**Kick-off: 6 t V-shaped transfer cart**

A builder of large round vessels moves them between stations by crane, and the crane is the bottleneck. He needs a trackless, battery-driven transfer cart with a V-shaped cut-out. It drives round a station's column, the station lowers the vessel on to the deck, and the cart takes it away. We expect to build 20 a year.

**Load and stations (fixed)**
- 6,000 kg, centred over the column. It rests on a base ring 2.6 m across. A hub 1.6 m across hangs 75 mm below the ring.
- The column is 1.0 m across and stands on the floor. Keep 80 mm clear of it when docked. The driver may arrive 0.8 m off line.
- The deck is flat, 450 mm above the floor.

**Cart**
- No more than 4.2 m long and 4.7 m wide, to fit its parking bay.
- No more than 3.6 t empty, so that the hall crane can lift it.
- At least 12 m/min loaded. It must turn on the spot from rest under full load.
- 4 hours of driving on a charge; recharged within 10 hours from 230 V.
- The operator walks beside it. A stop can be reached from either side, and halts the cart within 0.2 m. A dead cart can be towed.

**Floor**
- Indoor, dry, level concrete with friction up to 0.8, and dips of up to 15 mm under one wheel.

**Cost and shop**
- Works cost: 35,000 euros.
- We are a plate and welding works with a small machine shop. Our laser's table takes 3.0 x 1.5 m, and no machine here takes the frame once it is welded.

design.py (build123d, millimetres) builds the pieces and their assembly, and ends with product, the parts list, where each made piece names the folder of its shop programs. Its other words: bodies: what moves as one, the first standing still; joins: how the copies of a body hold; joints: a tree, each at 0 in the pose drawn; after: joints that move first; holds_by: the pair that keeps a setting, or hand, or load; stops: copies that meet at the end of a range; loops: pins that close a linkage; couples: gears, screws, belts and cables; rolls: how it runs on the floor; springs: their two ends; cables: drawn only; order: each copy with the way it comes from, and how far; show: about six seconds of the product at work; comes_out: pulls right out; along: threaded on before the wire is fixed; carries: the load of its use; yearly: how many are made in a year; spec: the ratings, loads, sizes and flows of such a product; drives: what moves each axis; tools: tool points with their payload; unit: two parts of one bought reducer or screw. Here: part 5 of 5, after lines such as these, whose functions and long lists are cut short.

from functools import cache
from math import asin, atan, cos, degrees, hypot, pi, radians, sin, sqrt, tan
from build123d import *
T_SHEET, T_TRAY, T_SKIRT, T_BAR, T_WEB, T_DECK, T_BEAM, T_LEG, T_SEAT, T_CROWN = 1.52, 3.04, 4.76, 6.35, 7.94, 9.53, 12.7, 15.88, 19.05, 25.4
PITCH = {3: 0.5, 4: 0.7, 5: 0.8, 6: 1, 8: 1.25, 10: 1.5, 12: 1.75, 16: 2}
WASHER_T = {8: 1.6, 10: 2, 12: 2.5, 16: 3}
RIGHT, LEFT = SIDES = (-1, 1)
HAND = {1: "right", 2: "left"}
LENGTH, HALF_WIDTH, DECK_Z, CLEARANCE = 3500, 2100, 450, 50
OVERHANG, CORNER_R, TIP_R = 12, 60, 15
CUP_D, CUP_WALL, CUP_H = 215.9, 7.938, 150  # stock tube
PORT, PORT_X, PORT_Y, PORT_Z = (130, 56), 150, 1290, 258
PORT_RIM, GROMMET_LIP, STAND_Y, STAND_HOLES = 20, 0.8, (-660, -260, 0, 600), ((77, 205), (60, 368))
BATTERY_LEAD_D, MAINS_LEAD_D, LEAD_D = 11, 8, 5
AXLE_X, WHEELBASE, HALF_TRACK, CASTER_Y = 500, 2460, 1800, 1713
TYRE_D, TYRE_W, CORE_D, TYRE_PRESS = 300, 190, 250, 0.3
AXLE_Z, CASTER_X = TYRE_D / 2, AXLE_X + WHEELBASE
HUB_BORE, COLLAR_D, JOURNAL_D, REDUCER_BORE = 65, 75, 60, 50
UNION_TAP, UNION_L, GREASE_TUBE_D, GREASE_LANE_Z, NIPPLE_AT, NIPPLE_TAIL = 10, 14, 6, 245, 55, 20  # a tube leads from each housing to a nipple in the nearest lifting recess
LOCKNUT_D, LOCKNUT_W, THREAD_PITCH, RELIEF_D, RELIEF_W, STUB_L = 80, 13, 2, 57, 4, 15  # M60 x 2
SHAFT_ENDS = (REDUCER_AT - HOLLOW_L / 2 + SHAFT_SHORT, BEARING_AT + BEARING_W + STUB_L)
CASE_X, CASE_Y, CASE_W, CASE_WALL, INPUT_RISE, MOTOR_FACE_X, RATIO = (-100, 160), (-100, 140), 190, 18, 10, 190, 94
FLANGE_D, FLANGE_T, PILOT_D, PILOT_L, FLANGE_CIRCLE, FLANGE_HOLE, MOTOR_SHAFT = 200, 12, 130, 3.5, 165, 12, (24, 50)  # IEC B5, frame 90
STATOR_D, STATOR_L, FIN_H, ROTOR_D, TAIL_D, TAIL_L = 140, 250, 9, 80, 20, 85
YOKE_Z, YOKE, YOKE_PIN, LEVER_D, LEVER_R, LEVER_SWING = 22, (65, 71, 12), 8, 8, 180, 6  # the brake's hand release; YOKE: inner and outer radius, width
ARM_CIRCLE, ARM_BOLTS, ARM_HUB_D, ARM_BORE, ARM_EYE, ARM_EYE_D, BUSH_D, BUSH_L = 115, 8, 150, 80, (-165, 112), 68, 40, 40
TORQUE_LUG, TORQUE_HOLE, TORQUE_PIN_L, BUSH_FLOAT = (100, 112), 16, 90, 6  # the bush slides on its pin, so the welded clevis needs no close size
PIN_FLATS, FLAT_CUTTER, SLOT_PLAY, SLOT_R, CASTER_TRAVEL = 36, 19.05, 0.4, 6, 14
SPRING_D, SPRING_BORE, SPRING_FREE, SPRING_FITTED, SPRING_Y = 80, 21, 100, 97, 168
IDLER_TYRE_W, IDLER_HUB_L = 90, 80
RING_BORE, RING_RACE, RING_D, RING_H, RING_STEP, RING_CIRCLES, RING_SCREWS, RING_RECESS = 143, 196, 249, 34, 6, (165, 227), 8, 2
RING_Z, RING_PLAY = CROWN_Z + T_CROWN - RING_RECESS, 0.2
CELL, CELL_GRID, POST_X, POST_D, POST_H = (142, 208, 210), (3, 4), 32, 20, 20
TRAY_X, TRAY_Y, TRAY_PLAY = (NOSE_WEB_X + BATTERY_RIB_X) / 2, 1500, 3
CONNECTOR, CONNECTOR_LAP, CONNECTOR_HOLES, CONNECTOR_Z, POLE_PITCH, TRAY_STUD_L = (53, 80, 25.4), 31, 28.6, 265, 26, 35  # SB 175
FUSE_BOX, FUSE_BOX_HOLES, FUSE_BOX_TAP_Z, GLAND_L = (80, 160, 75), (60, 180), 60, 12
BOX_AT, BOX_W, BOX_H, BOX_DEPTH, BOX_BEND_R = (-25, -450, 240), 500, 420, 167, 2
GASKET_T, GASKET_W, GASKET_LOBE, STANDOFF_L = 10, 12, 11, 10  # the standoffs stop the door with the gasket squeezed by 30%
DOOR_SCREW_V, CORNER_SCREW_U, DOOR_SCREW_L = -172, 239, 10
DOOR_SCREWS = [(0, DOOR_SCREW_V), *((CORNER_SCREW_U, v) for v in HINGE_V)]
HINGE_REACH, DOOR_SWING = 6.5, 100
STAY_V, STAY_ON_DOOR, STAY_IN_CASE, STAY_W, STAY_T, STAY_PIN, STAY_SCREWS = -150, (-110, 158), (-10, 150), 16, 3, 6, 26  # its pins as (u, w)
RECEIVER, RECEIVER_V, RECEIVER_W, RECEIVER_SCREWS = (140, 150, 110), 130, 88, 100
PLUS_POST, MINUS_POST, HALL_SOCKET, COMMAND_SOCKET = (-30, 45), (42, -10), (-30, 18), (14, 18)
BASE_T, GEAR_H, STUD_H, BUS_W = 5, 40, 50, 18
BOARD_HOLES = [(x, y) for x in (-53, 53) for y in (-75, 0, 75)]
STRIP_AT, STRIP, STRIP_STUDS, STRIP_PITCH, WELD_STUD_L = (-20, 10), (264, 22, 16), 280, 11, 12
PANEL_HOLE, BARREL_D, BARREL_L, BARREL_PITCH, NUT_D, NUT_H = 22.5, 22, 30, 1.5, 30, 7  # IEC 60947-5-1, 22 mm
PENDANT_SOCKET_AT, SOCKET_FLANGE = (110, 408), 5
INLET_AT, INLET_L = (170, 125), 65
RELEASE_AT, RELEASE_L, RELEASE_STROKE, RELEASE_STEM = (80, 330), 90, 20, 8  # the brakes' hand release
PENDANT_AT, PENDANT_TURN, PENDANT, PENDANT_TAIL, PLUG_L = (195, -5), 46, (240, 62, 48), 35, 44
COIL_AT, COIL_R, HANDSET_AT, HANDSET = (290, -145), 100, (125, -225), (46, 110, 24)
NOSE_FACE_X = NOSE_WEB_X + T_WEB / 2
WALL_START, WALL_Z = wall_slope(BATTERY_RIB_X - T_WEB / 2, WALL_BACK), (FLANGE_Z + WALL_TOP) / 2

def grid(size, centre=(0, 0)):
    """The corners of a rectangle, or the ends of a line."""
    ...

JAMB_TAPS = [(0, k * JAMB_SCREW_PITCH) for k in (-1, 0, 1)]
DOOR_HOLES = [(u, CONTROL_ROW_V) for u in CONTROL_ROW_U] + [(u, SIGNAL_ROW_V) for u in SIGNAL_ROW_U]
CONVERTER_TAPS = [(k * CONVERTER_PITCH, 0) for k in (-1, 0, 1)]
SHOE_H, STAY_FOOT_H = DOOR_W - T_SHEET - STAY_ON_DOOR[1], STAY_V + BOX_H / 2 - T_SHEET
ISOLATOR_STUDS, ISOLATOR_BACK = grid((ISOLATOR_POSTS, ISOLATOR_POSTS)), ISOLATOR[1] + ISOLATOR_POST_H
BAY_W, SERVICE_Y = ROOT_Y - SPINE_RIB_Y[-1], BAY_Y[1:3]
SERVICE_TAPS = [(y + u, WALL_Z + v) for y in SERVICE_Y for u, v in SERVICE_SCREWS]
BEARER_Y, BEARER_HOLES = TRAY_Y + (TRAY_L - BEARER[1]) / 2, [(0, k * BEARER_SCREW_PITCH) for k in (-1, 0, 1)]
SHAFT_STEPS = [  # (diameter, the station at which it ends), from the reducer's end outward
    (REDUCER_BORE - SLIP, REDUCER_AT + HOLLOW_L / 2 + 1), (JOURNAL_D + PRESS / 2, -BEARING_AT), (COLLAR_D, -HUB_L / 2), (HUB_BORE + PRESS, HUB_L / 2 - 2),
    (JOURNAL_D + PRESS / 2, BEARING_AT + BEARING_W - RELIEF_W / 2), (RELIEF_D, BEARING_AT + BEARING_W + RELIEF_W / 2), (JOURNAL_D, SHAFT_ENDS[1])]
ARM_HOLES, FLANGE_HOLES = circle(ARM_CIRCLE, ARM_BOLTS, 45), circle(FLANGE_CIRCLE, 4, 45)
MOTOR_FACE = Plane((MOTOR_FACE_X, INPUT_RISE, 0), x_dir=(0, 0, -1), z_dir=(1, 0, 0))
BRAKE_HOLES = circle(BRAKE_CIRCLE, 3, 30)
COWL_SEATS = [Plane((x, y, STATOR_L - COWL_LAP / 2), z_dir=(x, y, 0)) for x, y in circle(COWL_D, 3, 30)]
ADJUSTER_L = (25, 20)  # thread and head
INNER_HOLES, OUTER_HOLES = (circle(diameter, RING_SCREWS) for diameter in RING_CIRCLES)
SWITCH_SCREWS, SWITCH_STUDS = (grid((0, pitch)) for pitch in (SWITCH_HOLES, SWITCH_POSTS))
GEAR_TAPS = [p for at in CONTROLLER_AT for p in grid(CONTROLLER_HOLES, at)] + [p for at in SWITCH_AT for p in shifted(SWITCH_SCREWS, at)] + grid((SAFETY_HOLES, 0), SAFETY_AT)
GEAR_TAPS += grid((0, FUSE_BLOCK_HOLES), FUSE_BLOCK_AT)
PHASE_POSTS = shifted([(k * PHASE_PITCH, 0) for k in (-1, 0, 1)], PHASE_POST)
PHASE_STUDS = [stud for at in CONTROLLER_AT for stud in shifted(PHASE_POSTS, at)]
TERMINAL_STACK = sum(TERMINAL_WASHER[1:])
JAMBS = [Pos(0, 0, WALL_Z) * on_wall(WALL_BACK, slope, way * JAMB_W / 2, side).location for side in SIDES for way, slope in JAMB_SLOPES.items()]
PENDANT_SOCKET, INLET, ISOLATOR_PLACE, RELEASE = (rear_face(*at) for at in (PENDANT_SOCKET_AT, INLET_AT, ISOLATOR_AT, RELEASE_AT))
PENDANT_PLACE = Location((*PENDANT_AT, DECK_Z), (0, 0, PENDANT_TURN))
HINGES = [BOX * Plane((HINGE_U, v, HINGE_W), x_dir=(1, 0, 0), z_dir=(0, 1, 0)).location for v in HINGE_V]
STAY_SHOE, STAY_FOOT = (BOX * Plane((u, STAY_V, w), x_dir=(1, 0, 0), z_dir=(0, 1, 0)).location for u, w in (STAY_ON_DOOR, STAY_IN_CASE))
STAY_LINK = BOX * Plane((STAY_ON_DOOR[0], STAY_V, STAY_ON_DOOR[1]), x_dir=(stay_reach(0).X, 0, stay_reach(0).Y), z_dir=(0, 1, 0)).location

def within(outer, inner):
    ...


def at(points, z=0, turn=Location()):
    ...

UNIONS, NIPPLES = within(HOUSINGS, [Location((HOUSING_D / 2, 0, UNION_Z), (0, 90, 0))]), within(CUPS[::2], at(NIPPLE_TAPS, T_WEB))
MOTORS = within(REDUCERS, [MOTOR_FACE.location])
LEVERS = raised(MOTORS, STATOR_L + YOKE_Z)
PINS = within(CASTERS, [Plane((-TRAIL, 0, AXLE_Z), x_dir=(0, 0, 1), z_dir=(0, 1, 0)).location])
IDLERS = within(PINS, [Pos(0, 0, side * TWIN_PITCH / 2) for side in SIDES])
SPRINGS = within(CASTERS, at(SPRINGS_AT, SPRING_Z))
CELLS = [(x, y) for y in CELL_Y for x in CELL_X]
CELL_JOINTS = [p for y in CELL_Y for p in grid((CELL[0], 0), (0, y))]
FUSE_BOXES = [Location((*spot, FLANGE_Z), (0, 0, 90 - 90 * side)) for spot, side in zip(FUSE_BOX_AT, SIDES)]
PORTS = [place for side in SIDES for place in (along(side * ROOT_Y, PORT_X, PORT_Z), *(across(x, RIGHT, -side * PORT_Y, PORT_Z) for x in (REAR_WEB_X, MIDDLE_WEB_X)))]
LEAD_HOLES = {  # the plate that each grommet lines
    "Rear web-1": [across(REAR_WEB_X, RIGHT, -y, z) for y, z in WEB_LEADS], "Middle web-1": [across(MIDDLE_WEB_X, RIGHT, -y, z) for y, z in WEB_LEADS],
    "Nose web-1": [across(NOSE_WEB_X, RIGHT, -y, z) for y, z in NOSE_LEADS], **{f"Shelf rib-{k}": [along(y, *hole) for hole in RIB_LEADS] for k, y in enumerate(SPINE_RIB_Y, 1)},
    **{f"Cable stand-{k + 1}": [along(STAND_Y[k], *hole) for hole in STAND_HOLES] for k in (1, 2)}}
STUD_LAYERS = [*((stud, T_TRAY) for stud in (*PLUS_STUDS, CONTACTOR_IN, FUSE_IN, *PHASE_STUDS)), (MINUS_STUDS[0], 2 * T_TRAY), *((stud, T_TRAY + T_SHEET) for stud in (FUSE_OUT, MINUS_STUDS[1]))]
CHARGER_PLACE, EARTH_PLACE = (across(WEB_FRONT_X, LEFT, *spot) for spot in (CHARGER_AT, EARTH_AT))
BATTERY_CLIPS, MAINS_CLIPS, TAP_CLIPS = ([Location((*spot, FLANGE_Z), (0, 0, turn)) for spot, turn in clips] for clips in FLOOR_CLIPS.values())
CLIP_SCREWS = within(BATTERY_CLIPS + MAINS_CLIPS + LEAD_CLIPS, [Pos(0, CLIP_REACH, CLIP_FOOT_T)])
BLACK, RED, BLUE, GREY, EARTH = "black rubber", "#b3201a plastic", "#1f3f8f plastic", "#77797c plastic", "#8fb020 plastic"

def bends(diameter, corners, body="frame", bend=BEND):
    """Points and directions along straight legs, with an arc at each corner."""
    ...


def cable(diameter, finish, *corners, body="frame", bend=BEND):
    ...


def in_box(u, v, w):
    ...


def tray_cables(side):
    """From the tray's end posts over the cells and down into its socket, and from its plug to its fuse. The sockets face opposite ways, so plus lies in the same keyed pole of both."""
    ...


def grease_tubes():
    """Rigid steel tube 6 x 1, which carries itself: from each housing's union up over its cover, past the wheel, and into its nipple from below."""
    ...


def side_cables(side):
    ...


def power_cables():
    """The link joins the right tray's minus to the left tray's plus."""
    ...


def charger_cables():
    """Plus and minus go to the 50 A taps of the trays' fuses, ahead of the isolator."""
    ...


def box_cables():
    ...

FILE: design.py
def outside_cables():
    d, plug_x, tail = 9, OVERHANG - SOCKET_FLANGE - PLUG_L, PENDANT[0] / 2 + PENDANT_TAIL
    z, (x, y) = DECK_Z + d / 2 + 0.5, COIL_AT
    lead = bends(d, [(PENDANT_PLACE * Pos(tail + run, 0, PENDANT[2] / 2)).position for run in (0, 60)] + [(x + COIL_R + 30, y + 190, z), (x + COIL_R, y + 70, z)])
    for step in range(28):
        turn = -step * pi / 4
        lead.append(["frame", [round(x + COIL_R * cos(turn), 2), round(y + COIL_R * sin(turn), 2), round(z + step * (d + 0.5) / 8, 2)], [round(sin(turn), 4), round(-cos(turn), 4), 0.015]])
    lead += bends(d, [(x - COIL_R - 15, y - 28, z + 22), (x - COIL_R - 50, y, z + 8), (60, y, z + 2), (-30, y + 90, z + 2), (plug_x - 50, PENDANT_SOCKET_AT[0] - 70, z - 20), (plug_x - 50, *PENDANT_SOCKET_AT), (plug_x, *PENDANT_SOCKET_AT)])
    floor = [(x, y, 6.5) for x, y in ((plug_x - 55, INLET_AT[0]), (-290, 325), (-400, 500), (-505, 730), (-610, 980))]
    return [{"d": d, "finish": "white plastic", "through": lead}, cable(12, BLACK, (plug_x, *INLET_AT), (plug_x - 55, *INLET_AT), *floor)]


# ---------------------------------------------------------------- product

YELLOW, DARK, PALE = "#f9ac0c paint", "#34342f paint", "#d6d6d3 paint"
S235, S355, C45, DC01 = "mild steel S235", "structural steel S355", "steel C45", "steel DC01"


def made(material, finish, *names, **more):
    return {name: {"folder": name.lower().replace(" ", "_"), "material": material, "finish": finish, **more} for name in names}


def bought(what, finish, grams, *names, **more):
    return {name: {"bought": what, "finish": finish, "grams": grams, **more} for name in names}


def standard(what, *names):
    return {name: {"bought": what} for name in names}


def tapped(size, points, z0, z1, plane=Plane.XY, pitch=None):
    return [{"male": False, "d": size, "pitch": pitch or PITCH[size], "from": list(plane.from_local_coords((x, y, z0))), "to": list(plane.from_local_coords((x, y, z1)))} for x, y in points]


def screwed(size, pitch, z0, z1):
    return [{"male": True, "d": size, "pitch": pitch, "from": [0, 0, z0], "to": [0, 0, z1]}]


def named(piece, *numbers):
    return [f"{piece}-{number}" for number in numbers]


def of_side(k, *pieces, each=1):
    """The copies on the right (k = 1) or on the left (k = 2), of pieces that each side has so many of."""
    return [name for piece in pieces for name in named(piece, *range((k - 1) * each + 1, k * each + 1))]


def every(piece, count):
    return named(piece, *range(1, count + 1))


def joined(kind, firsts, seconds):
    return [[a, b, kind] for a in firsts for b in seconds]


def paired(kind, firsts, seconds):
    return [[a, b, kind] for a, b in zip(firsts, seconds)]


def put(names, way=None, travel=0, **more):
    return {"put": names, **({"from": list(way), "travel": travel} if way else {}), **more}


def group(name, *steps):
    return {"group": name, "steps": list(steps)}


UP, DOWN, AHEAD, ASTERN, TO_LEFT, TO_RIGHT = (0, 0, 1), (0, 0, -1), (1, 0, 0), (-1, 0, 0), (0, 1, 0), (0, -1, 0)
OUTWARD, INWARD = {1: TO_RIGHT, 2: TO_LEFT}, {1: TO_LEFT, 2: TO_RIGHT}
UNSCREWED = 360 * (DOOR_SCREW_L + 1) / PITCH[6]
DOOR_LOCKS = {"door screw": "Door screw-1", "lower corner screw": "Corner screw-1", "upper corner screw": "Corner screw-2"}
BARREL = screwed(BARREL_D, BARREL_PITCH, -0.5, -BARREL_L)
DOOR_FITTINGS = ["Key switch-1", "Fault lamp-1", "Stop button-5", "Voltmeter-1", "Mode selector-1", "Reset button-1", "Sounder-1"]
REDUCER = f"helical-bevel gearbox reducer, {RATIO} : 1, 1550 N m, hollow shaft 50, IEC 90 B5 input"
MOTOR = "brushless DC traction motor 48 V 1.5 kW 1500 rpm, IEC 90 B5, with Hall sensors"
BRAKE = "spring-applied brake 24 V 25 W, 16 N m, with hand release lever"
HAND_RELEASE = "twist-lock T-handle control for two Bowden cables, 20 stroke, with interlock switch 24 V"
STAY = "sliding door stay for enclosures"
SLEWING_RING = f"four-point ball slewing ring bearing {RING_BORE} x {RING_D}, sealed"


def twins(k):
    """The two wheels of a caster: their numbers and names."""
    return [(2 * k - 1 + n, f"{HAND[k]} caster wheel {n + 1}") for n in (0, 1)]


def side_bodies(k):
    return {f"{HAND[k]} wheel": of_side(k, "Drive shaft", "Hub key", "Drive core", "Drive tyre", "Hub sleeve", "Seal sleeve", "Locknut", "Reducer key", "Reducer output", "End washer", "End bolt")
            + of_side(k, "Roller inner ring", each=2),
            f"{HAND[k]} rotor": of_side(k, "Motor rotor", "Motor key", "Brake key", "Reducer input", "Brake disc", "Motor fan"), f"{HAND[k]} lever": of_side(k, "Brake lever"),
            f"{HAND[k]} fork": of_side(k, "Slewing inner ring", "Fork crown") + of_side(k, "Fork leg", "Axle keeper", "Upper spring seat", "Upper spring screw", each=2)
            + of_side(k, "Keeper bolt", each=4) + of_side(k, "Inner ring screw", each=RING_SCREWS),
            f"{HAND[k]} axle": of_side(k, "Caster axle") + of_side(k, "Axle spacer", "Lower spring seat", "Lower spring screw", each=2) + of_side(k, "Axle collar", each=3) + of_side(k, "Ball inner ring", each=4),
            **{name: of_side(n, "Caster core", "Caster tyre") + of_side(n, "Ball outer ring", each=2) for n, name in twins(k)}}


def side_joints(k):
    name, side = HAND[k], SIDES[k - 1]
    return [{"name": f"{name} wheel", "type": "hinge", "on": "frame", "moves": f"{name} wheel", "at": [AXLE_X, side * HALF_TRACK, AXLE_Z], "axis": [0, 1, 0]},
            {"name": f"{name} rotor", "type": "hinge", "on": "frame", "moves": f"{name} rotor", "at": list(MOTORS[k - 1].position), "axis": [1, 0, 0]},
            {"name": f"{name} lever", "type": "hinge", "on": "frame", "moves": f"{name} lever", "at": list(LEVERS[k - 1].position), "axis": [0, -1, 0], "range": [0, LEVER_SWING]},
            {"name": f"{name} swivel", "type": "hinge", "on": "frame", "moves": f"{name} fork", "at": [CASTER_X, side * CASTER_Y, RING_Z + RING_H / 2], "axis": [0, 0, 1]},
            {"name": f"{name} springing", "type": "slide", "on": f"{name} fork", "moves": f"{name} axle", "at": list(PINS[k - 1].position), "axis": [0, 0, 1], "range": [0, CASTER_TRAVEL]},
            *({"name": twin, "type": "hinge", "on": f"{name} axle", "moves": twin, "at": list(IDLERS[n - 1].position), "axis": [0, 1, 0]} for n, twin in twins(k))]

def side_joins(k):
    """MIG fillet welds, but for the butt welds of deck, side plates and flanges, and the TIG and stud welds of the trays."""
    one = lambda *pieces: of_side(k, *pieces)
    two = lambda *pieces: of_side(k, *pieces, each=2)
    rear, side = [f"{HAND[k].title()} rear skirt-1"], [f"{HAND[k].title()} side skirt-1"]
    webs, arm_ribs = ["Rear web-1", "Middle web-1", "Nose web-1"], one("Battery rib", "Lifting rib", "Caster rib", "Tip rib")
    welds = [(one("Spine deck"), one("Arm deck", "Kerb", "Root beam", "Rear rib", "Root rib", "Outer beam") + webs + rear + side + two("Wheel beam") + two("Lifting cup")[:1]),
             (one("Arm deck"), one("Kerb", "Outer beam", "Tip skirt") + arm_ribs + side + two("Caster beam") + two("Lifting cup")[1:]),
             (one("Kerb"), one("Ledge") + arm_ribs + ["Shelf-1"]), (one("Ledge"), one("Curved wall", "Tip wall", "Tip skirt") + arm_ribs + ["Shelf-1"]),
             (one("Root beam"), webs + one("Rear rib", "Root rib", "Cable bracket", "Corner flange") + two("Wheel beam") + rear + ["Spine flange-1"]),
             (one("Spine deck"), named("Spine rib", k, k + 1)), (two("Cable stand"), ["Rear web-1"]), (one("Tray front"), two("Tray stud")),
             (one("Outer beam"), one("Rear rib", "Root rib", "Cable conduit") + arm_ribs + two("Wheel beam")),
             (one("Curved wall"), arm_ribs[:3] + one("Seam strap")), (two("Cover jamb"), one("Ledge", "Arm flange")), (one("Tip wall"), one("Tip rib", "Seam strap", "Tip skirt")),
             (side, rear + one("Tip skirt")), (one("Wheel seat"), two("Wheel beam")), (two("Torque lug"), one("Rear rib") + two("Wheel beam")[:1]),
             (two("Caster beam"), one("Caster rib", "Tip rib", "Caster seat")), (["Spine flange-1"], rear + one("Corner flange", "Arm flange")),
             (one("Corner flange"), rear + side + one("Rear rib", "Root rib", "Outer beam", "Arm flange")),
             (one("Arm flange"), side + arm_ribs + one("Tip skirt", "Curved wall", "Tip wall", "Outer beam") + two("Tray guide")), (one("Fork crown"), two("Fork leg")),
             (one("Battery tray"), one("Tray end", "Tray front"))]
    return ([join for firsts, seconds in welds for join in joined("weld", firsts, seconds)]
            + paired("weld", two("Lifting cup") * 3, two("Cup floor", "Lifting eye") + one("Root rib", "Lifting rib"))
            + paired("weld", two("Cover jamb"), ["Nose web-1", *one("Battery rib")])
            + paired("press", one("Drive core", "Drive shaft", "Seal cover", "Torque arm"), one("Drive tyre", "Drive core", "Cover seal", "Torque bush"))
            + joined("press", one("Drive shaft"), two("Roller inner ring")) + joined("press", one("Wheel seat"), two("Seat dowel")) + joined("press", one("Cable conduit"), two("Conduit bush"))
            + [join for n, _ in twins(k) for join in joined("press", of_side(n, "Caster core"), of_side(n, "Caster tyre") + of_side(n, "Ball outer ring", each=2))]
            + joined("press", one("Motor rotor"), one("Brake disc", "Motor fan")) + paired("press", two("Bearing housing"), two("Housing seal"))
            + paired("snap", of_side(k, "Port grommet", each=3) + named("Port grommet", len(PORTS) + 2 * k - 1, len(PORTS) + 2 * k), one("Root beam", "Rear rib", "Cable bracket") + two("Cable stand"))
            + paired("glue", of_side(k, "Cell packer", each=6), one("Tray front", "Tray end")[::1 if k == 1 else -1] + one("Battery tray") * 4)
            + paired("glue", one("Reflector") + two("Clamp pad"), rear + two("Clamp bar"))
            + paired("press", one("Battery plug"), one("Battery socket")))  # held by the detent of its sprung contacts


def frame_steps():
    """The frame is welded with the deck face down; its underside is then open to the torch."""
    pair = lambda *pieces: [name for piece in pieces for name in every(piece, 2)]
    below = lambda *lists: [put(names, DOWN, DECK_Z) for names in lists]
    return [put(["Spine deck-1"]), put(["Spine deck-2"], TO_LEFT, 50), put(pair("Arm deck"), AHEAD, 50),
            *below(["Kerb-1"], ["Kerb-2"], ["Shelf-1"], every("Lifting cup", 4), every("Lifting eye", 4), every("Cup floor", 4), ["Rear web-1", "Middle web-1", "Nose web-1"],
                   every("Spine rib", 3) + every("Shelf rib", 3), pair("Root beam"), pair("Rear rib", "Root rib", "Battery rib", "Lifting rib", "Caster rib", "Tip rib")),
            put(["Ledge-1"], TO_LEFT, 100), put(["Ledge-2"], TO_RIGHT, 100),
            *below(pair("Outer beam"), every("Wheel beam", 4) + every("Caster beam", 4), pair("Wheel seat", "Caster seat") + every("Torque lug", 4), every("Cable stand", len(STAND_Y)) + pair("Cable bracket"),
                   pair("Curved wall", "Tip wall"), pair("Seam strap") + every("Cover jamb", 4)),
            *(put(of_side(k, "Cable conduit"), OUTWARD[k], 100) for k in HAND),
            *below(["Right rear skirt-1"], ["Left rear skirt-1"], ["Towing eye-1"], ["Right side skirt-1", "Left side skirt-1"], pair("Tip skirt"), ["Spine flange-1"], pair("Corner flange"), pair("Arm flange")),
            *(slid_in(k, of_side(k, "Tray guide", each=2), (0, 0, 10)) for k in HAND), put(every("Box boss", 4) + ["Cable duct-1"], ASTERN, 50)]


def drive_steps(k):
    one = lambda *pieces: of_side(k, *pieces)
    name, out, inward, keyed = HAND[k], OUTWARD[k], INWARD[k], (-SIDES[k - 1], 0, 0)
    (housings, seals, unions, outers, inners), screws = (of_side(k, piece, each=2) for piece in (
        "Bearing housing", "Housing seal", "Grease union", "Roller outer ring", "Roller inner ring")), of_side(k, "Cover screw", each=8)
    parts = [group(f"{name} drive wheel", put(one("Drive core")), put(one("Drive tyre"), out, 200)),
             group(f"{name} outer housing", put(housings[:1]), put(seals[:1], out, 60), put(unions[:1], keyed, 20)),
             group(f"{name} inner housing", put(housings[1:]), put(seals[1:], inward, 60), put(unions[1:], (-keyed[0], 0, 0), 20)),
             group(f"{name} seal cover", put(one("Seal cover")), put(one("Cover seal"), out, 30)),
             group(f"{name} gear motor", put(one("Motor stator", "Motor rotor")), put(one("Motor key", "Brake key"), TO_LEFT, 120), put(one("Reducer case", "Reducer input", "Reducer output"), ASTERN, 70),
                   put(of_side(k, "Motor screw", each=4), AHEAD, 340), put(one("Brake disc", "Brake magnet", "Brake lever"), AHEAD, 100), put(of_side(k, "Brake screw", each=3), AHEAD, 100),
                   put(one("Motor fan"), AHEAD, 40), put(one("Fan cowl"), AHEAD, 120),
                   *(put([screw], [round(v, 4) for v in Plane(MOTORS[0] * seat.location).z_dir], 20) for screw, seat in zip(of_side(k, "Cowl screw", each=3), COWL_SEATS)),
                   put(one("Torque arm"), inward, 40), put(one("Torque bush"), TO_RIGHT, 50), put(of_side(k, "Arm bolt", each=ARM_BOLTS), inward, 50))]
    return [*parts,
            group(f"{name} drive set", put(one("Drive shaft")), put(one("Hub key", "Reducer key"), keyed, 30), put([f"@{name} drive wheel"], out, 270), put(one("Hub sleeve"), out, 130),
                  put([f"@{name} outer housing"], out, 80), put([outers[0], inners[0]], out, 60), put(one("Locknut"), out, 30), put(one("End cover"), out, 30), put(screws[:4], out, 40),
                  put([f"@{name} inner housing"], inward, 310), put([outers[1], inners[1]], inward, 290), put(one("Seal sleeve"), inward, 260), put([f"@{name} seal cover"], inward, 260),
                  put(screws[4:], inward, 270), put([f"@{name} gear motor"], inward, 230), put(one("End washer"), inward, 30), put(one("End bolt"), inward, 60)),
            put([f"@{name} drive set"], DOWN, 320), put(of_side(k, "Seat washer", each=4), DOWN, 300), put(of_side(k, "Seat bolt", each=4), DOWN, 300),
            lifted(one("Torque pin"), (0, 110 * inward[1], 0), (0, 0, -90), (0, 45 * out[1], 0)), lifted(one("Torque washer"), (0, 25 * out[1], 0)), lifted(one("Torque nut"), (0, 25 * out[1], 0))]


def caster_steps(k):
    one = lambda *pieces: of_side(k, *pieces)
    name, collars, wheels = HAND[k], of_side(k, "Axle collar", each=3), []
    for n, twin in twins(k):
        bearings = list(zip(*(of_side(n, piece, each=2) for piece in ("Ball outer ring", "Ball inner ring"))))
        wheels.append(group(twin, put(of_side(n, "Caster core")), put(of_side(n, "Caster tyre"), TO_LEFT, 100), put(list(bearings[0]), TO_LEFT, 60), put(of_side(n, "Axle spacer"), TO_RIGHT, 100),
                            put(list(bearings[1]), TO_RIGHT, 60)))
    two, keepers, bolts = lambda piece: of_side(k, piece, each=2), of_side(k, "Axle keeper", each=2), of_side(k, "Keeper bolt", each=4)
    return [*wheels,
            group(f"{name} idler", put(one("Caster axle")), put(collars[1:2], TO_LEFT, 220), put([f"@{wheels[0]['group']}"], TO_RIGHT, 200), put([f"@{wheels[1]['group']}"], TO_LEFT, 200),
                  put(collars[:1], TO_RIGHT, 120), put(collars[2:], TO_LEFT, 120), put(two("Lower spring seat"), UP, 150), put(two("Lower spring screw"), UP, 150), put(two("Caster spring"), UP, 150)),
            group(f"{name} caster", put(one("Fork crown")), put(two("Fork leg"), DOWN, 30), put(two("Upper spring seat"), DOWN, 220), put(two("Upper spring screw"), DOWN, 220),
                  put(one("Slewing inner ring", "Slewing outer ring"), UP, 30),
                  put(of_side(k, "Inner ring screw", each=RING_SCREWS), UP, 70), put(one("Caster plate"), UP, 30), put(of_side(k, "Outer ring screw", each=RING_SCREWS), UP, 50), put(one("Caster shim"), UP, 20),
                  put([f"@{name} idler"], DOWN, 240),  # a press holds the springs down while the keepers go on
                  put(keepers, DOWN, 150), put(bolts[:2], TO_RIGHT, 90), put(bolts[2:], TO_LEFT, 90)),
            put([f"@{name} caster"], DOWN, 360), put(of_side(k, "Caster washer", each=4), DOWN, 360), put(of_side(k, "Caster bolt", each=4), DOWN, 380)]


def battery_steps(k):
    cells, packers, out, inward = of_side(k, "Cell", each=len(CELLS)), of_side(k, "Cell packer", each=6), OUTWARD[k], INWARD[k]
    clamps = [group(f"{HAND[k]} clamp {n}", put([bar]), put([pad], DOWN, 20)) for n, (bar, pad) in enumerate(zip(*(of_side(k, piece, each=2) for piece in ("Clamp bar", "Clamp pad"))), 1)]
    jambs = [[round(v, 4) for v in Plane(jamb).z_dir] for jamb in JAMBS[2 * k - 2:2 * k]]
    return [*clamps,
            group(f"{HAND[k]} battery", put(of_side(k, "Battery tray")), put(of_side(k, "Tray end"), out, 30), put(of_side(k, "Tray front"), inward, 30), put(of_side(k, "Tray stud", each=2), inward, 20),
                  put(of_side(k, "Battery socket"), inward, 50), put(of_side(k, "Socket nut", each=2), inward, 30), put(packers, UP, 260), put(cells[::2], UP, 300), put(cells[1::2], UP, 300),
                  *(put([f"@{clamp['group']}"], UP, 70) for clamp in clamps), put(of_side(k, "Clamp bolt", each=4), UP, 70), put(of_side(k, "Clamp nut", each=4), DOWN, 230),
                  put(of_side(k, "Cell link", each=len(CELL_JOINTS)) + of_side(k, "Row link", each=3) + of_side(k, "Battery lug", each=2), UP, 50), put(of_side(k, "Post bolt", each=2 * len(CELLS)), UP, 60)),
            slid_in(k, of_side(k, "Tray bearer", each=2), (0, 0, 10)), slid_in(k, of_side(k, "Bearer screw", each=2 * len(BEARER_HOLES)), (0, 0, 30)),
            slid_in(k, [f"@{HAND[k]} battery"]), slid_in(k, of_side(k, "Tray washer", each=2)), slid_in(k, of_side(k, "Tray bolt", each=2)), slid_in(k, of_side(k, "Battery plug"), (0, 0, -CONNECTOR_LAP - 2)),
            put(of_side(k, "Battery cover"), path=[[0, 200 * inward[1], 0], [100, 0, 0], [0, 0, DECK_Z]]),
            *(put(of_side(n, "Jamb screw", each=len(JAMB_TAPS)), way, 40) for n, way in enumerate(jambs, 2 * k - 1))]


def slid_in(k, names, *moves):
    """From the cut-out into a battery bay, then along these moves (from the place outward)."""
    return put(names, path=[*map(list, moves), [0, TRAY_Y * INWARD[k][1], 0], [0, 0, DECK_Z]])


def reached(name, place, lift=40):
    """From the cut-out through a service opening, to that place in the bay behind it."""
    start = (place * Pos(0, 0, lift)).position
    opening = Vector(start.X, SERVICE_Y[start.Y > 0], WALL_Z)
    moves = [start - place.position, Vector(0, 0, opening.Z - start.Z), Vector(0, opening.Y - start.Y, 0), Vector(NOSE_FACE_X + 150 - start.X, 0, 0), Vector(0, 0, DECK_Z)]
    return put([name], path=[[round(v, 1) for v in move] for move in moves if move.length > 0.1])


def lifted(names, *moves):
    """Through an opening of the lower flange, then along these moves (from the place outward)."""
    return put(names, path=[*map(list, moves), [0, 0, -DECK_Z]])


GROMMETS = [(f"Lead grommet-{n}", plate, place) for n, (plate, place) in enumerate(((plate, place) for plate, places in LEAD_HOLES.items() for place in places), 1)]


def grommet_steps():
    """Each comes to its hole from the nearest hatch or service opening."""
    steps = []
    for name, plate, place in GROMMETS:
        (x, y, _), side = place.position, 1 if place.position.Y > 0 else -1
        moves = {"Rear web": [(-120, 0, 0), (0, 60 * side, 0)], "Middle web": [(-150, 0, 0), (0, 60 * side, 0)], "Nose web": [(-250, 0, 0)], "Cable stand": [(0, -125, 0), (PORT_X - x, 0, 0)],
                 "Shelf rib": [(0, -300, 0), (-200, 0, 0)] if y < -1 else None}[plate[:-2]]
        steps.append(lifted([name], *moves) if moves else reached(name, place, 300))
    return steps


def service_steps():
    clips, fuse_screws = named("Battery clip", 1, 2) + ["Mains clip-1"] + named("Lead clip", 1, 2), within(FUSE_BOXES, at(grid(FUSE_BOX_HOLES), BASE_T))
    return [*map(reached, clips, BATTERY_CLIPS + MAINS_CLIPS + TAP_CLIPS), *map(reached, every("Clip screw", len(clips)), CLIP_SCREWS),
            reached("Earth lug-1", EARTH_PLACE), reached("Earth screw-1", EARTH_PLACE), put(["Charger-1"], AHEAD, 700), put(every("Charger screw", 4), AHEAD, 700),
            put(every("Tray fuse", 2), path=[[0, 0, 100], [200, 0, 0], [0, 0, DECK_Z]]), *map(reached, every("Fuse screw", 8), fuse_screws, [100] * 8),
            put(every("Service cover", 2), AHEAD, 60), put(every("Service screw", len(SERVICE_TAPS)), AHEAD, 60)]


def fitting_steps():
    return [put(every("Seat dowel", 4), DOWN, 320), lifted(every("Cable adjuster", 2), (-45, 0, 0)), lifted(["Duct grommet-1"], (100, 0, 0), (0, 150, 0)),
            lifted(named("Port grommet", 1, 4, 7, 8, 9, 10), (0, -25, 0), (0, -100, 0)), lifted(named("Port grommet", 2, 3), (-60, 0, 0), (0, -100, 0)), lifted(named("Port grommet", 5, 6), (-60, 0, 0), (0, 100, 0)),
            *grommet_steps(), *(lifted([bush], (60 * way, 0, 0), (0, 120 * INWARD[k][1], 0)) for k in HAND for bush, way in zip(of_side(k, "Conduit bush", each=2), (-1, 1))),
            lifted(every("Junction box", 2), (-50, 0, 0)), lifted(every("Junction screw", 4), (-120, 0, 0)),
            *(lifted([f"{piece}-{n + k}"], (90 * way, 0, 0), (0, 60 * INWARD[k][1], 0)) for piece, numbers in (("Lead clip", (2, 4)), ("Clip screw", (5, 7))) for n, way in zip(numbers, (-1, 1)) for k in HAND),
            put(every("Grease nipple", len(NIPPLES)), UP, CUP_H + NIPPLE_TAIL + T_DECK),
            put(every("Warning lamp", 2) + named("Obstacle sensor", 1, 2) + ["Pendant socket-1", "Charge inlet-1", "Isolator-1"] + every("Reflector", 2) + every("Junction cover", 2), ASTERN, 90),
            put(["Release body-1", "Release handle-1"], ASTERN, 110), put(every("Isolator screw", 4) + every("Junction cover screw", 8), ASTERN, 60),
            *(lifted(every(piece, 4), (60, 0, 0), (0, -50, 0)) for piece in ("Isolator lug", "Isolator bolt", "Lug boot")),
            put(named("Obstacle sensor", 3, 4), AHEAD, 60), put(named("Stop button", 1, 2) + ["Display-1", "Side sensor-1", "Name plate-1"], TO_RIGHT, 60), put(named("Stop button", 3, 4) + ["Side sensor-2"], TO_LEFT, 60),
            put(every("Display screw", 4) + every("Plate screw", 4), TO_RIGHT, 30), put(named("Display screw", 5, 6), TO_LEFT, 30),
            lifted(named("Skirt nut", 1, 2, 3, 4, 11, 12), (100, 0, 0)), lifted(named("Skirt nut", 13), (100, 0, 0), (0, 60, 0)), lifted(named("Skirt nut", 5, 6), (-100, 0, 0)),
            lifted(named("Skirt nut", 7), (0, 35, 0), (-200, 0, 0), (0, 150, 0)), lifted(named("Skirt nut", 9), (0, -35, 0), (-200, 0, 0), (0, -150, 0)),
            lifted(named("Skirt nut", 8), (0, 150, 0), (40, 0, 0)), lifted(named("Skirt nut", 10), (0, -150, 0), (40, 0, 0))]


def box_steps():
    hinge = {"at": list(HINGES[0].position), "axis": [0, 0, -1], "angle": 90}
    return [group("case", put(["Box frame-1"]), put(every("Door standoff", len(DOOR_SCREWS)), AHEAD, 20), put(["Box body-1"], AHEAD, 30), put(every("Hinge pin", 2), TO_LEFT, 30), put(["Radio receiver-1"], TO_LEFT, 30),
                  put(every("Receiver screw", 2), path=[[0, -60, 0], [-150, 0, 0]])),
            group("switchgear", put(["Mounting plate-1"]), put(every("Motor controller", 2) + ["Contactor-1", "Main fuse-1", "Fuse block-1", "Safety relay-1"] + every("Board spacer", len(BOARD_HOLES)), ASTERN, 30),
                  put(every("Gear screw", len(GEAR_TAPS)), ASTERN, 70), put(["Relay board-1", "Plus bar-1", "Minus bar-1", "Fuse bar-1"], ASTERN, 70), put(every("Box lug", 2) + every("Wire lug", 2) + every("Phase lug", len(PHASE_STUDS)), ASTERN, 30),
                  put(every("Stud bolt", len(STUD_LAYERS)) + every("Board screw", len(BOARD_HOLES)), ASTERN, 80)),
            group("door", put(["Box door-1"]), put(every("Hinge socket", 2), TO_LEFT, 30), put(every("Weld stud", 2), AHEAD, 30), put(["Door gasket-1", "Terminal strip-1", "Loom clip-1"], AHEAD, 40),
                  put(every("Strip nut", 2), AHEAD, 30), put(DOOR_FITTINGS, ASTERN, 50), put(every("Door nut", len(DOOR_HOLES)), AHEAD, 40)),
            put(["@case"], ASTERN, 60), put(["@switchgear"], ASTERN, 200), put(every("Box washer", 4), ASTERN, 200), put(every("Box screw", 4), ASTERN, 220), put(["Loom clip-2"], path=[[0, -50, 0], [-80, 0, 0]]),
            put(["Converter-1"], path=[[0, 40, 0], [-150, 0, 0]]), put(every("Converter screw", len(CONVERTER_TAPS)), TO_RIGHT, 20),
            put(["Stay foot-1", "Stay link-1", "Stay shoe-1"], path=[[0, 0, 52], [-120, 0, 0]]), put(named("Stay screw", 1, 2), DOWN, 20),
            put(["@door"], path=[[0, 0, 20], [-120, 0, 0]], turn=hinge), put(named("Stay screw", 3, 4), ASTERN, 20), put([*DOOR_LOCKS.values(), "Pendant plug-1", "Charge plug-1"], ASTERN, 40), put(["Pendant-1", "Radio handset-1"], UP, 60)]


product = {
    "name": "V-shaped trackless transfer cart, 6 t",
    "yearly": 20,
    "pieces": {
        **made(S235, YELLOW, "Spine deck", "Arm deck", "Right rear skirt", "Left rear skirt", "Right side skirt", "Left side skirt", "Tip skirt", "Lifting cup", "Cup floor", "Box boss", "Cable duct", "Junction cover"),
        **made(S355, YELLOW, "Lifting eye", "Towing eye"),
        **made(S235, "#a59a8c paint", "Shelf"),
        **made(S235, DARK, "Curved wall", "Tip wall", "Seam strap", "Kerb", "Ledge", "Rear web", "Middle web", "Nose web", "Spine rib", "Shelf rib", "Root beam", "Rear rib", "Root rib", "Battery rib",
               "Lifting rib", "Caster rib", "Tip rib", "Outer beam", "Wheel beam", "Wheel seat", "Torque lug", "Caster beam", "Caster seat", "Tray guide", "Cable stand", "Cable bracket", "Spine flange", "Corner flange", "Arm flange",
               "Cable conduit", "Cover jamb", "Battery cover", "Service cover"),
        **made("aluminium 5052-H32", "#1c1a18 paint", "Name plate"),
        **made("cast steel", "#2a2c2e paint", "Drive core", "Caster core"),
        **made("alloy steel 42CrMo4", "blackened steel", "Drive shaft", threads=screwed(JOURNAL_D, THREAD_PITCH, SHAFT_ENDS[1], SHAFT_STEPS[-2][1])),
        **made("ductile iron", "#5d666c paint", "Bearing housing"),
        **made(C45, "blackened steel", "Hub sleeve", "Seal sleeve", "Seal cover", "End cover", "Axle collar", "Axle spacer"),
        **made("alloy steel 42CrMo4", "blackened steel", "Caster axle"),
        **made(C45, "blackened steel", "Lower spring seat", "Upper spring seat", folder="spring_seat"),
        **made(S235, "zinc steel", "End washer", "Axle keeper"),
        **made(DC01, "zinc steel", "Caster shim"),
        **made(S355, "#5d666c paint", "Torque arm", "Caster plate", "Fork crown", "Fork leg"),
        **made(S235, "black paint", "Battery tray", "Tray end", "Tray front", "Clamp bar"),
        **made("acetal (POM)", "white plastic", "Tray bearer"),
        **made("copper", "tin", "Plus bar", "Minus bar", "Fuse bar"),
        **made(DC01, PALE, "Box body", "Box frame", "Box door"),
        **made("foam", "black foam", "Door gasket", "Clamp pad", "Cell packer"),
        **made("aluminium 6061-T6", "aluminium", "Mounting plate"),
        **made("FR4", "green", "Relay board"),

        **bought(f"polyurethane press-on tyre {TYRE_D} x {TYRE_W} x {CORE_D} on a steel band, 95 Shore A, 4.7 t", "#d9821e plastic", 10700, "Drive tyre"),
        **bought(f"polyurethane press-on tyre {TYRE_D} x {IDLER_TYRE_W} x {CORE_D} on a steel band, 95 Shore A, 2.2 t", "#d9821e plastic", 5000, "Caster tyre"),
        **bought("spherical roller bearing 22212 E, 60 x 110 x 28", "steel", 575, "Roller outer ring", "Roller inner ring"),
        **bought("ball bearing 6309-2RS, 45 x 100 x 25", "steel", 420, "Ball outer ring", "Ball inner ring"),
        **bought(SLEWING_RING, "steel", 3600, "Slewing inner ring"),
        **bought(SLEWING_RING, "steel", 4500, "Slewing outer ring", threads=tapped(10, OUTER_HOLES, RING_STEP + RING_H, RING_STEP)),
        **bought("radial shaft lip seal DIN 3760 75 x 95 x 10", BLACK, 35, "Housing seal", "Cover seal", material="rubber NBR"),
        **bought("self-locking locknut KMK 12, M60 x 2", "steel", 170, "Locknut", threads=tapped(JOURNAL_D, [(0, 0)], 0, LOCKNUT_W, pitch=THREAD_PITCH)),
        **bought("bulkhead grease nipple DIN 71412, M10, with a cutting-ring tail for 6 mm steel tube", "zinc steel", 12, "Grease nipple", threads=screwed(10, PITCH[10], 0, -6)),
        **bought("grease union M6, with a cutting ring for 6 mm steel tube", "zinc steel", 7, "Grease union", threads=screwed(6, PITCH[6], 0, -6)),
        **bought(f"polyurethane hollow spring {SPRING_D} x {SPRING_BORE}, free length {SPRING_FREE}, 90 Shore A, 1000 N/mm", "#c8641e plastic", 590, "Caster spring", material="TPU"),
        **bought("parallel key DIN 6885 A 18 x 11 x 80", "steel", 118, "Hub key"),
        **bought("parallel key DIN 6885 A 14 x 9 x 160", "steel", 155, "Reducer key"),
        **bought("parallel key DIN 6885 A 8 x 7 x 40", "steel", 17, "Motor key"),
        **bought("parallel key DIN 6885 A 6 x 6 x 18", "steel", 5, "Brake key"),
        **bought("rubber-metal bush 16 x 40 x 40", "blackened steel", 150, "Torque bush"),
        **bought(f"shoulder screw ISO 7379 {TORQUE_HOLE} x {TORQUE_PIN_L}, M12", "blackened steel", 190, "Torque pin", threads=screwed(12, PITCH[12], -TORQUE_PIN_L, -TORQUE_PIN_L - 18)),
        **bought(REDUCER, "#2f5d8c paint", 39000, "Reducer case", threads=tapped(10, FLANGE_HOLES, 0, -FLANGE_T - 6, MOTOR_FACE)
                 + [t for way in (-1, 1) for t in tapped(12, ARM_HOLES, way * CASE_W / 2, way * (CASE_W / 2 - CASE_WALL - 3))]),
        **bought(REDUCER, "steel", 6000, "Reducer output"),
        **bought(REDUCER, "steel", 1100, "Reducer input"),
        **bought(MOTOR, "#22252a paint", 15500, "Motor stator", threads=tapped(6, BRAKE_HOLES, STATOR_L, STATOR_L - 14) + [t for seat in COWL_SEATS for t in tapped(4, [(0, 0)], 0, -8, seat)]),
        **bought(MOTOR, "steel", 6500, "Motor rotor"),
        **bought(BRAKE, "zinc steel", 3100, "Brake magnet"),
        **bought(BRAKE, "#4a3a30 plastic", 300, "Brake disc"),
        **bought(BRAKE, "zinc steel", 190, "Brake lever"),
        **bought("Bowden cable adjuster M8 with locknut", "zinc steel", 20, "Cable adjuster", threads=screwed(8, PITCH[8], 0, -ADJUSTER_L[0])),
        **bought(HAND_RELEASE, "zinc steel", 190, "Release body", threads=BARREL),
        **bought(HAND_RELEASE, "black plastic", 60, "Release handle"),
        **bought("motor cooling impeller, frame 90", "black plastic", 60, "Motor fan"),
        **bought("motor cowl, frame 90", "#22252a paint", 700, "Fan cowl"),
        **bought("sealed lead-acid traction cell 2 V 250 Ah, low pattern", "#3f8f3a plastic", 17000, "Cell", threads=tapped(10, grid((2 * POST_X, 0)), CELL[2] + POST_H, CELL[2] + 2)),
        **bought(f"flexible insulated cell connector 35 mm2, M10, for a pitch of {CELL[0] - 2 * POST_X}", "black plastic", 60, "Cell link"),
        **bought(f"flexible insulated cell connector 35 mm2, M10, for a pitch of {CELL[1]}", "black plastic", 110, "Row link"),
        **bought("insulated pole screw M10 x 20 with captive spring washer", "black plastic", 26, "Post bolt", threads=screwed(10, PITCH[10], 0, WASHER_T[10] - 20)),
        **bought("hexagon screw M6 x 16 with captive flat and conical spring washers, DIN 6900", "zinc steel", 9, "Stud bolt", "Isolator bolt", threads=screwed(6, PITCH[6], 0, TERMINAL_STACK - 16)),
        **bought("hexagon screw M6 x 12 with captive flat and conical spring washers, DIN 6900", "zinc steel", 8, "Earth screw", threads=screwed(6, PITCH[6], 0, TERMINAL_STACK - 12)),
        **bought("sealed fuse box IP66, 80 V, with sand-filled links of 160 A and, for the charger, 50 A, and cable glands", "#7a1c16 plastic", 650, "Tray fuse"),
        **bought("battery connector SB 175, 2 poles, 175 A, keyed: fixed half", "#1f3f8f plastic", 140, "Battery socket"),
        **bought("battery connector SB 175, 2 poles, 175 A, keyed: free half", "#1f3f8f plastic", 140, "Battery plug"),
        **bought("tubular cable lug 35 mm2, M10, with insulated barrel", "tin", 20, "Battery lug", material="copper"),
        **bought("tubular cable lug 35 mm2, M6", "tin", 18, "Box lug", "Isolator lug", material="copper"),
        **bought("tubular cable lug 10 mm2, M6", "tin", 8, "Phase lug", material="copper"),
        **bought("tubular cable lug 6 mm2, M6", "tin", 4, "Wire lug", material="copper"),
        **bought("snap-on insulating boot for cable lugs of 35 mm2", BLACK, 8, "Lug boot", material="rubber EPDM"),
        **bought("battery master switch 48 V 250 A, two poles, lockable", "#b3201a plastic", 420, "Isolator", threads=tapped(6, ISOLATOR_STUDS, -ISOLATOR_BACK, 12 - ISOLATOR_BACK)),
        **bought("safety relay 24 V, two channels, monitored reset, two force-guided outputs 6 A", "#e0c020 plastic", 260, "Safety relay"),
        **bought("earth ring terminal 2.5 mm2, M6", "tin", 4, "Earth lug", material="copper"),
        **bought("brushless motor controller 48 V, 40 A rated, limited to 60 A, with speed loop, ramps, slow and creep inputs, precharge from its key input, brake output and ready contact", "#3b4046 paint", 1300, "Motor controller",
                 threads=tapped(6, [PLUS_POST, MINUS_POST, *PHASE_POSTS], STUD_H, STUD_H - 12)),
        **bought("DC contactor 48 V 125 A, coil 24 V, with mirror contact", "black plastic", 400, "Contactor", threads=tapped(6, SWITCH_STUDS, STUD_H, STUD_H - 12)),
        **bought("fuse 80 V 125 A in its holder", "#7a1c16 plastic", 130, "Main fuse", threads=tapped(6, SWITCH_STUDS, STUD_H, STUD_H - 12)),
        **bought("fuse block 58 V, two ways, 5 A and 1 A slow", "#7a1c16 plastic", 70, "Fuse block"),
        **bought("DC-DC converter 48 V to 24 V, 5 A, with remote on input", "aluminium", 350, "Converter", threads=tapped(4, CONVERTER_TAPS, 0, 8)),
        **bought("automatic battery charger 230 V in, 48 V 35 A out, with mains fuse, interlock contact and cable glands", "aluminium", 4200, "Charger"),
        **bought("junction box IP65 with terminals and cable glands", "#9a9c9e plastic", 380, "Junction box"),
        **bought("radio control receiver 24 V, 5 keys, speed output and two stop relays", "#c3c4c2 plastic", 750, "Radio receiver", threads=tapped(5, grid((RECEIVER_SCREWS, 0)), 0, 14)),
        **bought("radio control handset", "#3a1c14 plastic", 140, "Radio handset"),
        **bought("control pendant 24 V, 5 keys, speed knob and stop button with 2 NC", "#c42018 plastic", 520, "Pendant"),
        **bought("emergency stop button 22 mm, 40 mm head, twist release, 2 NC", "#d8160e plastic", 45, "Stop button", threads=BARREL),
        **bought("LED warning lamp 24 V 2 W, red, 70 mm", "#a00a12 plastic", 110, "Warning lamp", threads=BARREL),
        **bought("diffuse photoelectric obstacle sensor 24 V, 0.3 to 3 m, IP66, relay closed while clear", "#26231e plastic", 90, "Obstacle sensor", threads=BARREL),
        **bought("wide-beam obstacle sensor 24 V, 0.3 to 3 m, IP66, relay closed while clear", "#8a90a6 plastic", 160, "Side sensor"),
        **bought("battery state display 48 V", "#8a90a6 plastic", 120, "Display"),
        **bought("key switch 22 mm 48 V", "black plastic", 50, "Key switch", threads=BARREL),
        **bought("selector switch 22 mm 24 V, four poles, pendant or radio", "black plastic", 35, "Mode selector", threads=BARREL),
        **bought("LED pilot lamp 22 mm 24 V, red", "#e03a3a plastic", 18, "Fault lamp", threads=BARREL),
        **bought("illuminated push button 22 mm 24 V, green, 1 NO", "#3a9a4a plastic", 30, "Reset button", threads=BARREL),
        **bought("digital voltmeter 22 mm, 60 V DC", "#d9d4c4 plastic", 22, "Voltmeter", threads=BARREL),
        **bought("buzzer 22 mm 24 V", "#d8c27a plastic", 20, "Sounder", threads=BARREL),
        **bought("panel socket 22 mm, 12 poles, keyed", "#5a1812 plastic", 30, "Pendant socket", threads=BARREL),
        **bought("cable plug, 12 poles, keyed", "#7a1c16 plastic", 35, "Pendant plug"),
        **bought("mains inlet 22 mm, 250 V 16 A with earth, keyed, with terminal hood and cord grip", "black plastic", 45, "Charge inlet", threads=BARREL),
        **bought("mains coupler 250 V 16 A with earth, keyed", "black plastic", 35, "Charge plug"),
        **bought("panel nut M22 x 1.5", "black plastic", 3, "Skirt nut", "Door nut", threads=tapped(BARREL_D, [(0, 0)], 0, NUT_H, pitch=BARREL_PITCH)),
        **bought("self-adhesive reflective film, 170 wide", "#dde3ee plastic", 25, "Reflector"),
        **bought("oval cable grommet 130 x 56", BLACK, 30, "Port grommet", material="rubber EPDM"),
        **bought("grommet edging strip for 5 mm plate", BLACK, 35, "Duct grommet", material="rubber EPDM"),
        **bought("cable grommet 32", BLACK, 6, "Lead grommet", material="rubber EPDM"),
        **bought("sealing bush for 25 mm conduit, grips three leads of 5", BLACK, 8, "Conduit bush", material="rubber EPDM"),
        **{name: {"bought": f"rubber-lined cable clamp DIN 3016, for {diameter}, M6", "finish": "zinc steel", "grams": 8}
           for name, diameter in (("Battery clip", BATTERY_LEAD_D), ("Mains clip", MAINS_LEAD_D), ("Lead clip", LEAD_D))},
        **bought("weld-on lift-off hinge 12 x 60, pin half", PALE, 32, "Hinge pin", material=S235),
        **bought("weld-on lift-off hinge 12 x 60, socket half", PALE, 28, "Hinge socket", material=S235),
        **bought(STAY, "zinc steel", 105, "Stay foot", threads=tapped(4, grid((STAY_SCREWS, 0)), -STAY_FOOT_H, BASE_T - STAY_FOOT_H)),
        **bought(STAY, "zinc steel", 90, "Stay link"),
        **bought(STAY, "zinc steel", 30, "Stay shoe", threads=tapped(4, grid((STAY_SCREWS, 0), (0, -STAY_W / 2)), SHOE_H, SHOE_H - BASE_T, Plane.XZ)),
        **bought(f"wing screw M6 x {DOOR_SCREW_L}", "zinc steel", 30, "Door screw", threads=screwed(6, PITCH[6], 0, -DOOR_SCREW_L)),
        **bought("terminal strip, 24 ways, 300 V 10 A", "#9a9c9e plastic", 110, "Terminal strip"),
        **bought(f"weld stud ISO 13918 M5 x {WELD_STUD_L}", "steel", 2, "Weld stud", material=S235, threads=screwed(5, PITCH[5], 3, WELD_STUD_L)),
        **bought(f"weld stud ISO 13918 M5 x {TRAY_STUD_L}", "steel", 5, "Tray stud", material=S235, threads=screwed(5, PITCH[5], 3, TRAY_STUD_L)),
        **bought("self-adhesive stand-off cable clamp, two ways", "white plastic", 3, "Loom clip", material="PA6"),
        **bought("nylon spacer 3.2 x 6 x 8", "white plastic", 0.2, "Board spacer", material="PA6"),

        # Every screw in a tapped hole of the drive sets, casters, trays and bearers is set with medium thread locker, which isn't listed as a join
        **standard("ISO2338 12x30", "Seat dowel"), **standard("ISO4017 M16x45", "Seat bolt", "Caster bolt"), **standard("ISO4017 M16x40", "End bolt"),
        **standard("ISO4017 M12x30", "Arm bolt", "Tray bolt"), **standard("ISO4017 M10x20", "Keeper bolt"), **standard("ISO4017 M8x30", "Clamp bolt"),
        **standard("ISO4762 M12x45", "Lower spring screw", "Upper spring screw"), **standard("ISO7380 M8x16", "Jamb screw", "Service screw"), **standard("ISO10642 M6x16", "Bearer screw"),
        **standard("ISO4762 M10x55", "Inner ring screw"), **standard("ISO4762 M10x30", "Box screw"), **standard("ISO4762 M10x25", "Outer ring screw", "Motor screw"),
        **standard("ISO4762 M8x25", "Cover screw"), **standard("ISO4762 M6x60", "Brake screw"), **standard("ISO4762 M6x12", "Charger screw", "Junction screw", "Fuse screw"), **standard("ISO4762 M6x10", "Clip screw"),
        **standard("ISO4762 M5x12", "Gear screw", "Receiver screw"), **standard("ISO4762 M3x16", "Board screw"),
        **standard(f"ISO7380 M6x{DOOR_SCREW_L}", "Corner screw"), **standard("ISO7380 M4x10", "Display screw", "Isolator screw", "Junction cover screw"), **standard("ISO7380 M4x6", "Plate screw", "Cowl screw", "Converter screw", "Stay screw"),
        **standard("ISO7089 M16", "Seat washer", "Caster washer"), **standard("ISO7089 M12", "Tray washer", "Torque washer"), **standard("ISO7089 M10", "Box washer"),
        **standard("ISO7040 M12", "Torque nut"), **standard("ISO7040 M8", "Clamp nut"), **standard("ISO7040 M5", "Strip nut", "Socket nut"), **standard(f"STANDOFF M6x{STANDOFF_L}", "Door standoff"),
    },

    "bodies": {"frame": ["Spine deck-1"], **side_bodies(1), **side_bodies(2),
               "door": ["Box door-1", "Door gasket-1", "Terminal strip-1", "Loom clip-1", *every("Weld stud", 2), *every("Strip nut", 2), *every("Hinge socket", 2), *DOOR_FITTINGS, *every("Door nut", len(DOOR_HOLES)),
                        "Stay shoe-1", *named("Stay screw", 3, 4)],
               "stay": ["Stay link-1"], "release handle": ["Release handle-1"],
               **{name: [screw] for name, screw in DOOR_LOCKS.items()}},
    "joins": [*side_joins(1), *side_joins(2), ["Spine deck-1", "Spine deck-2", "weld"], ["Kerb-1", "Kerb-2", "weld"], ["Right rear skirt-1", "Left rear skirt-1", "weld"],
              *joined("weld", ["Middle web-1"], ["Shelf-1", *every("Spine rib", 3), *every("Shelf rib", 3)]), *joined("weld", ["Rear web-1"], ["Spine flange-1", *every("Spine rib", 3)]),
              *joined("weld", ["Spine flange-1"], every("Spine rib", 3) + every("Shelf rib", 3)),
              *joined("weld", ["Nose web-1", "Shelf-1"], every("Shelf rib", 3)), *joined("weld", ["Nose web-1", "Middle web-1"], ["Spine flange-1"]), ["Nose web-1", "Shelf-1", "weld"],
              *joined("weld", ["Right rear skirt-1"], ["Cable duct-1", *every("Box boss", 4)]),
              *joined("weld", ["Towing eye-1"], ["Rear web-1", "Spine flange-1", "Right rear skirt-1", "Left rear skirt-1"]),
              *joined("weld", ["Box body-1"], ["Box frame-1", *every("Hinge pin", 2)]), *joined("weld", ["Box door-1"], every("Hinge socket", 2) + every("Weld stud", 2)),
              *joined("press", every("Door standoff", len(DOOR_SCREWS)), ["Box frame-1"]), ["Duct grommet-1", "Right rear skirt-1", "glue"],
              *([name, plate, "snap"] for name, plate, _ in GROMMETS), *paired("snap", every("Lug boot", 4), every("Isolator lug", 4)),
              *joined("glue", ["Door gasket-1", "Loom clip-1"], ["Box door-1"]), ["Loom clip-2", "Box body-1", "glue"],
              ["Pendant plug-1", "Pendant socket-1", "press"], ["Charge plug-1", "Charge inlet-1", "press"],  # each is locked by its coupling ring
              ["Pendant-1", "Spine deck-1", "rests"], ["Pendant-1", "Spine deck-2", "rests"], ["Radio handset-1", "Spine deck-1", "rests"]],
    "joints": [*side_joints(1), *side_joints(2),
               *({"name": name, "type": "screw", "on": "frame", "moves": name, "at": list(in_box(*spot, BOX_DEPTH)), "axis": list(ASTERN), "pitch": PITCH[6], "range": [0, UNSCREWED], "comes_out": True}
                 for name, spot in zip(DOOR_LOCKS, DOOR_SCREWS)),
               {"name": "door", "type": "hinge", "on": "frame", "moves": "door", "at": list(HINGES[0].position), "axis": list(DOWN), "range": [0, DOOR_SWING],
                "after": dict.fromkeys(DOOR_LOCKS, UNSCREWED)},
               {"name": "stay", "type": "hinge", "on": "door", "moves": "stay", "at": list(STAY_SHOE.position), "axis": list(UP)},
               {"name": "release handle", "type": "slide", "on": "frame", "moves": "release handle", "at": list(RELEASE.position), "axis": list(ASTERN), "range": [0, RELEASE_STROKE],
                "holds_by": ["Release handle-1", "Release body-1"]}],  # a quarter turn locks the handle; that turn isn't listed
    # With its stay unscrewed, the open door also lifts off its pins; only its swing is listed
    "loops": [{"between": ["stay", "frame"], "type": "slot", "at": list(STAY_FOOT.position), "axis": list(UP), "along": list(Plane(STAY_LINK).x_dir)}],
    "stops": [{"joint": "door", "at": DOOR_SWING, "between": ["Stay link-1", "Stay foot-1"]},
              *({"joint": "release handle", "at": end, "between": ["Release handle-1", "Release body-1"]} for end in (0, RELEASE_STROKE)),
              *({"joint": f"{name} springing", "at": end, "between": [f"Caster axle-{k}", f"{piece}-{2 * k}"]} for k, name in HAND.items() for end, piece in ((0, "Axle keeper"), (CASTER_TRAVEL, "Fork leg")))],
    "springs": [{"copy": f"Caster spring-{n}", "from": [f"{name} axle", list(SPRINGS[n - 1].position)], "to": [f"{name} fork", list((SPRINGS[n - 1] * Pos(0, 0, SPRING_FITTED)).position)]}
                for k, name in HAND.items() for n in (2 * k - 1, 2 * k)],
    "couples": [*({"follows": f"{name} rotor", "drive": f"{name} wheel", "ratio": RATIO, "between": of_side(k, "Reducer input", "Reducer output"), "unit": True} for k, name in HAND.items()),
                *({"follows": f"{name} lever", "drive": "release handle", "ratio": LEVER_SWING / RELEASE_STROKE, "cable": True} for name in HAND.values())],
    # 1.5 kW at 1500 rpm is 9.5 N m at 35 A; through 94 : 1 at 94% that is 840 N m at 16 rpm, 15 m/min, and 1440 N m at the controller's 60 A. The brake holds 1500; the reducer bears 1550.
    "drives": [{"joint": f"{name} wheel", "by": of_side(k, "Motor stator", "Motor rotor"), "rated": 840, "peak": 1440, "speed": 96, "brake": True} for k, name in HAND.items()],
    "rolls": {"along": [1, 0, 0], "wheels": [wheel for k, name in HAND.items() for wheel in ([f"{name} wheel", f"Drive tyre-{k}"], *([twin, f"Caster tyre-{n}"] for n, twin in twins(k)))]},
    "tools": [{"on": "Spine deck-1", "at": [LENGTH / 2, 0, DECK_Z], "payload_kg": 6000}],  # the middle of a load that spans the cut-out
    "carries": [{"on": every("Spine deck", 2) + every("Arm deck", 2), "newtons": 58860}],
    # Rails
    #   48 V, 70 A rated, 120 A peak: 24 cells in series, a plug on each tray and its 160 A fuse in a service bay, 35 mm2 (red, black link, blue), the isolator in both poles, 125 A fuse, contactor,
    #   bus bars, two controllers. The charger feeds the battery's side of the isolator through a 50 A link in each fuse box (6 mm2), so the cart charges locked off, with the whole box dead.
    #   48 V behind the fuse block: 5 A for the converter; 1 A for the key switch, which turns on converter, voltmeter, display and the controllers, whose key inputs precharge them.
    #   24 V, 5 A: the converter; a 5 A fuse on the relay board, and behind it one of 1 A for the keys, the interlocks and the relays' contacts.
    #   230 V, 10 A: mains lead, inlet, the charger and its fuse; the earth has a screw of its own in the middle web, behind the left service cover.
    # Loads and inputs
    #   Each motor: its controller's three posts, 3 x 10 mm2 (orange). Its Hall sensors: the same controller, 5 cores. Key, enable, direction, speed, inner-wheel, creep and ready lines: one 12-core lead a controller.
    #   Keys: relays on the board pass one way of travel and one of turning; opposite keys cancel. Travel with a turn slows the inner wheel to 45%; a turn alone spins at that speed. The knob sets the speed.
    #   Each brake (1 A) and warning lamp: the brake output of that side's controller, by the board, the corner's trunk cable and the junction box. It opens once the motor holds, and shuts at rest or on a trip.
    #   Each obstacle sensor holds a relay of its own in while its way is clear, and bars only the moves toward it: a tip's forward travel, one on the closed side reverse, each the spin that advances its corner,
    #   and a side sensor the turns that swing the tips its way. A side sensor also cuts the speed to creep, 3 m/min. A barred key lights the fault lamp. Held down, the creep key overrides all six, at creep.
    #   Stops: door button, four side buttons, pendant and radio, in two channels to the safety relay. Its outputs feed the contactor's coil, and the controllers' enable and brake supply.
    #   The mode selector feeds the keys of one station and takes the speed from that one's knob; set to pendant, it bridges the radio's stop relays.
    #   The lit reset button works only with no key held and the contactor's mirror contact closed. No key is passed while the charger has mains, the brakes are released by hand, or either controller isn't ready.
    #   Door controls: a lead each to the terminal strip, and one loom and a bonding lead past the hinge. Pendant and receiver: their own plugs on the board. The motors' fans sit on their rotors.
    # The duct and the nose web's grommets are packed with sealing putty; cables are tied in each grommet, and a tray's long lead to its clamp bars; putty and ties aren't drawn
    "cables": [*power_cables(), *charger_cables(), *tray_cables(RIGHT), *tray_cables(LEFT), *side_cables(RIGHT), *side_cables(LEFT), *box_cables(), *outside_cables(), *grease_tubes()],
    "order": [*frame_steps(), *fitting_steps(), *(step for steps in (drive_steps, caster_steps, battery_steps) for k in HAND for step in steps(k)), *service_steps(), *box_steps()],
    "show": [{"light": True, "seconds": 0.5}, {"move": {"roll": 900}, "seconds": 2.5}, {"move": {"right swivel": 180, "left swivel": 180}, "seconds": 1}, {"move": {"roll": 0}, "seconds": 2.5}],
    "spec": {"grams": 3200000, "volts": 48, "watts": 3000, "run_hours": 4},
}
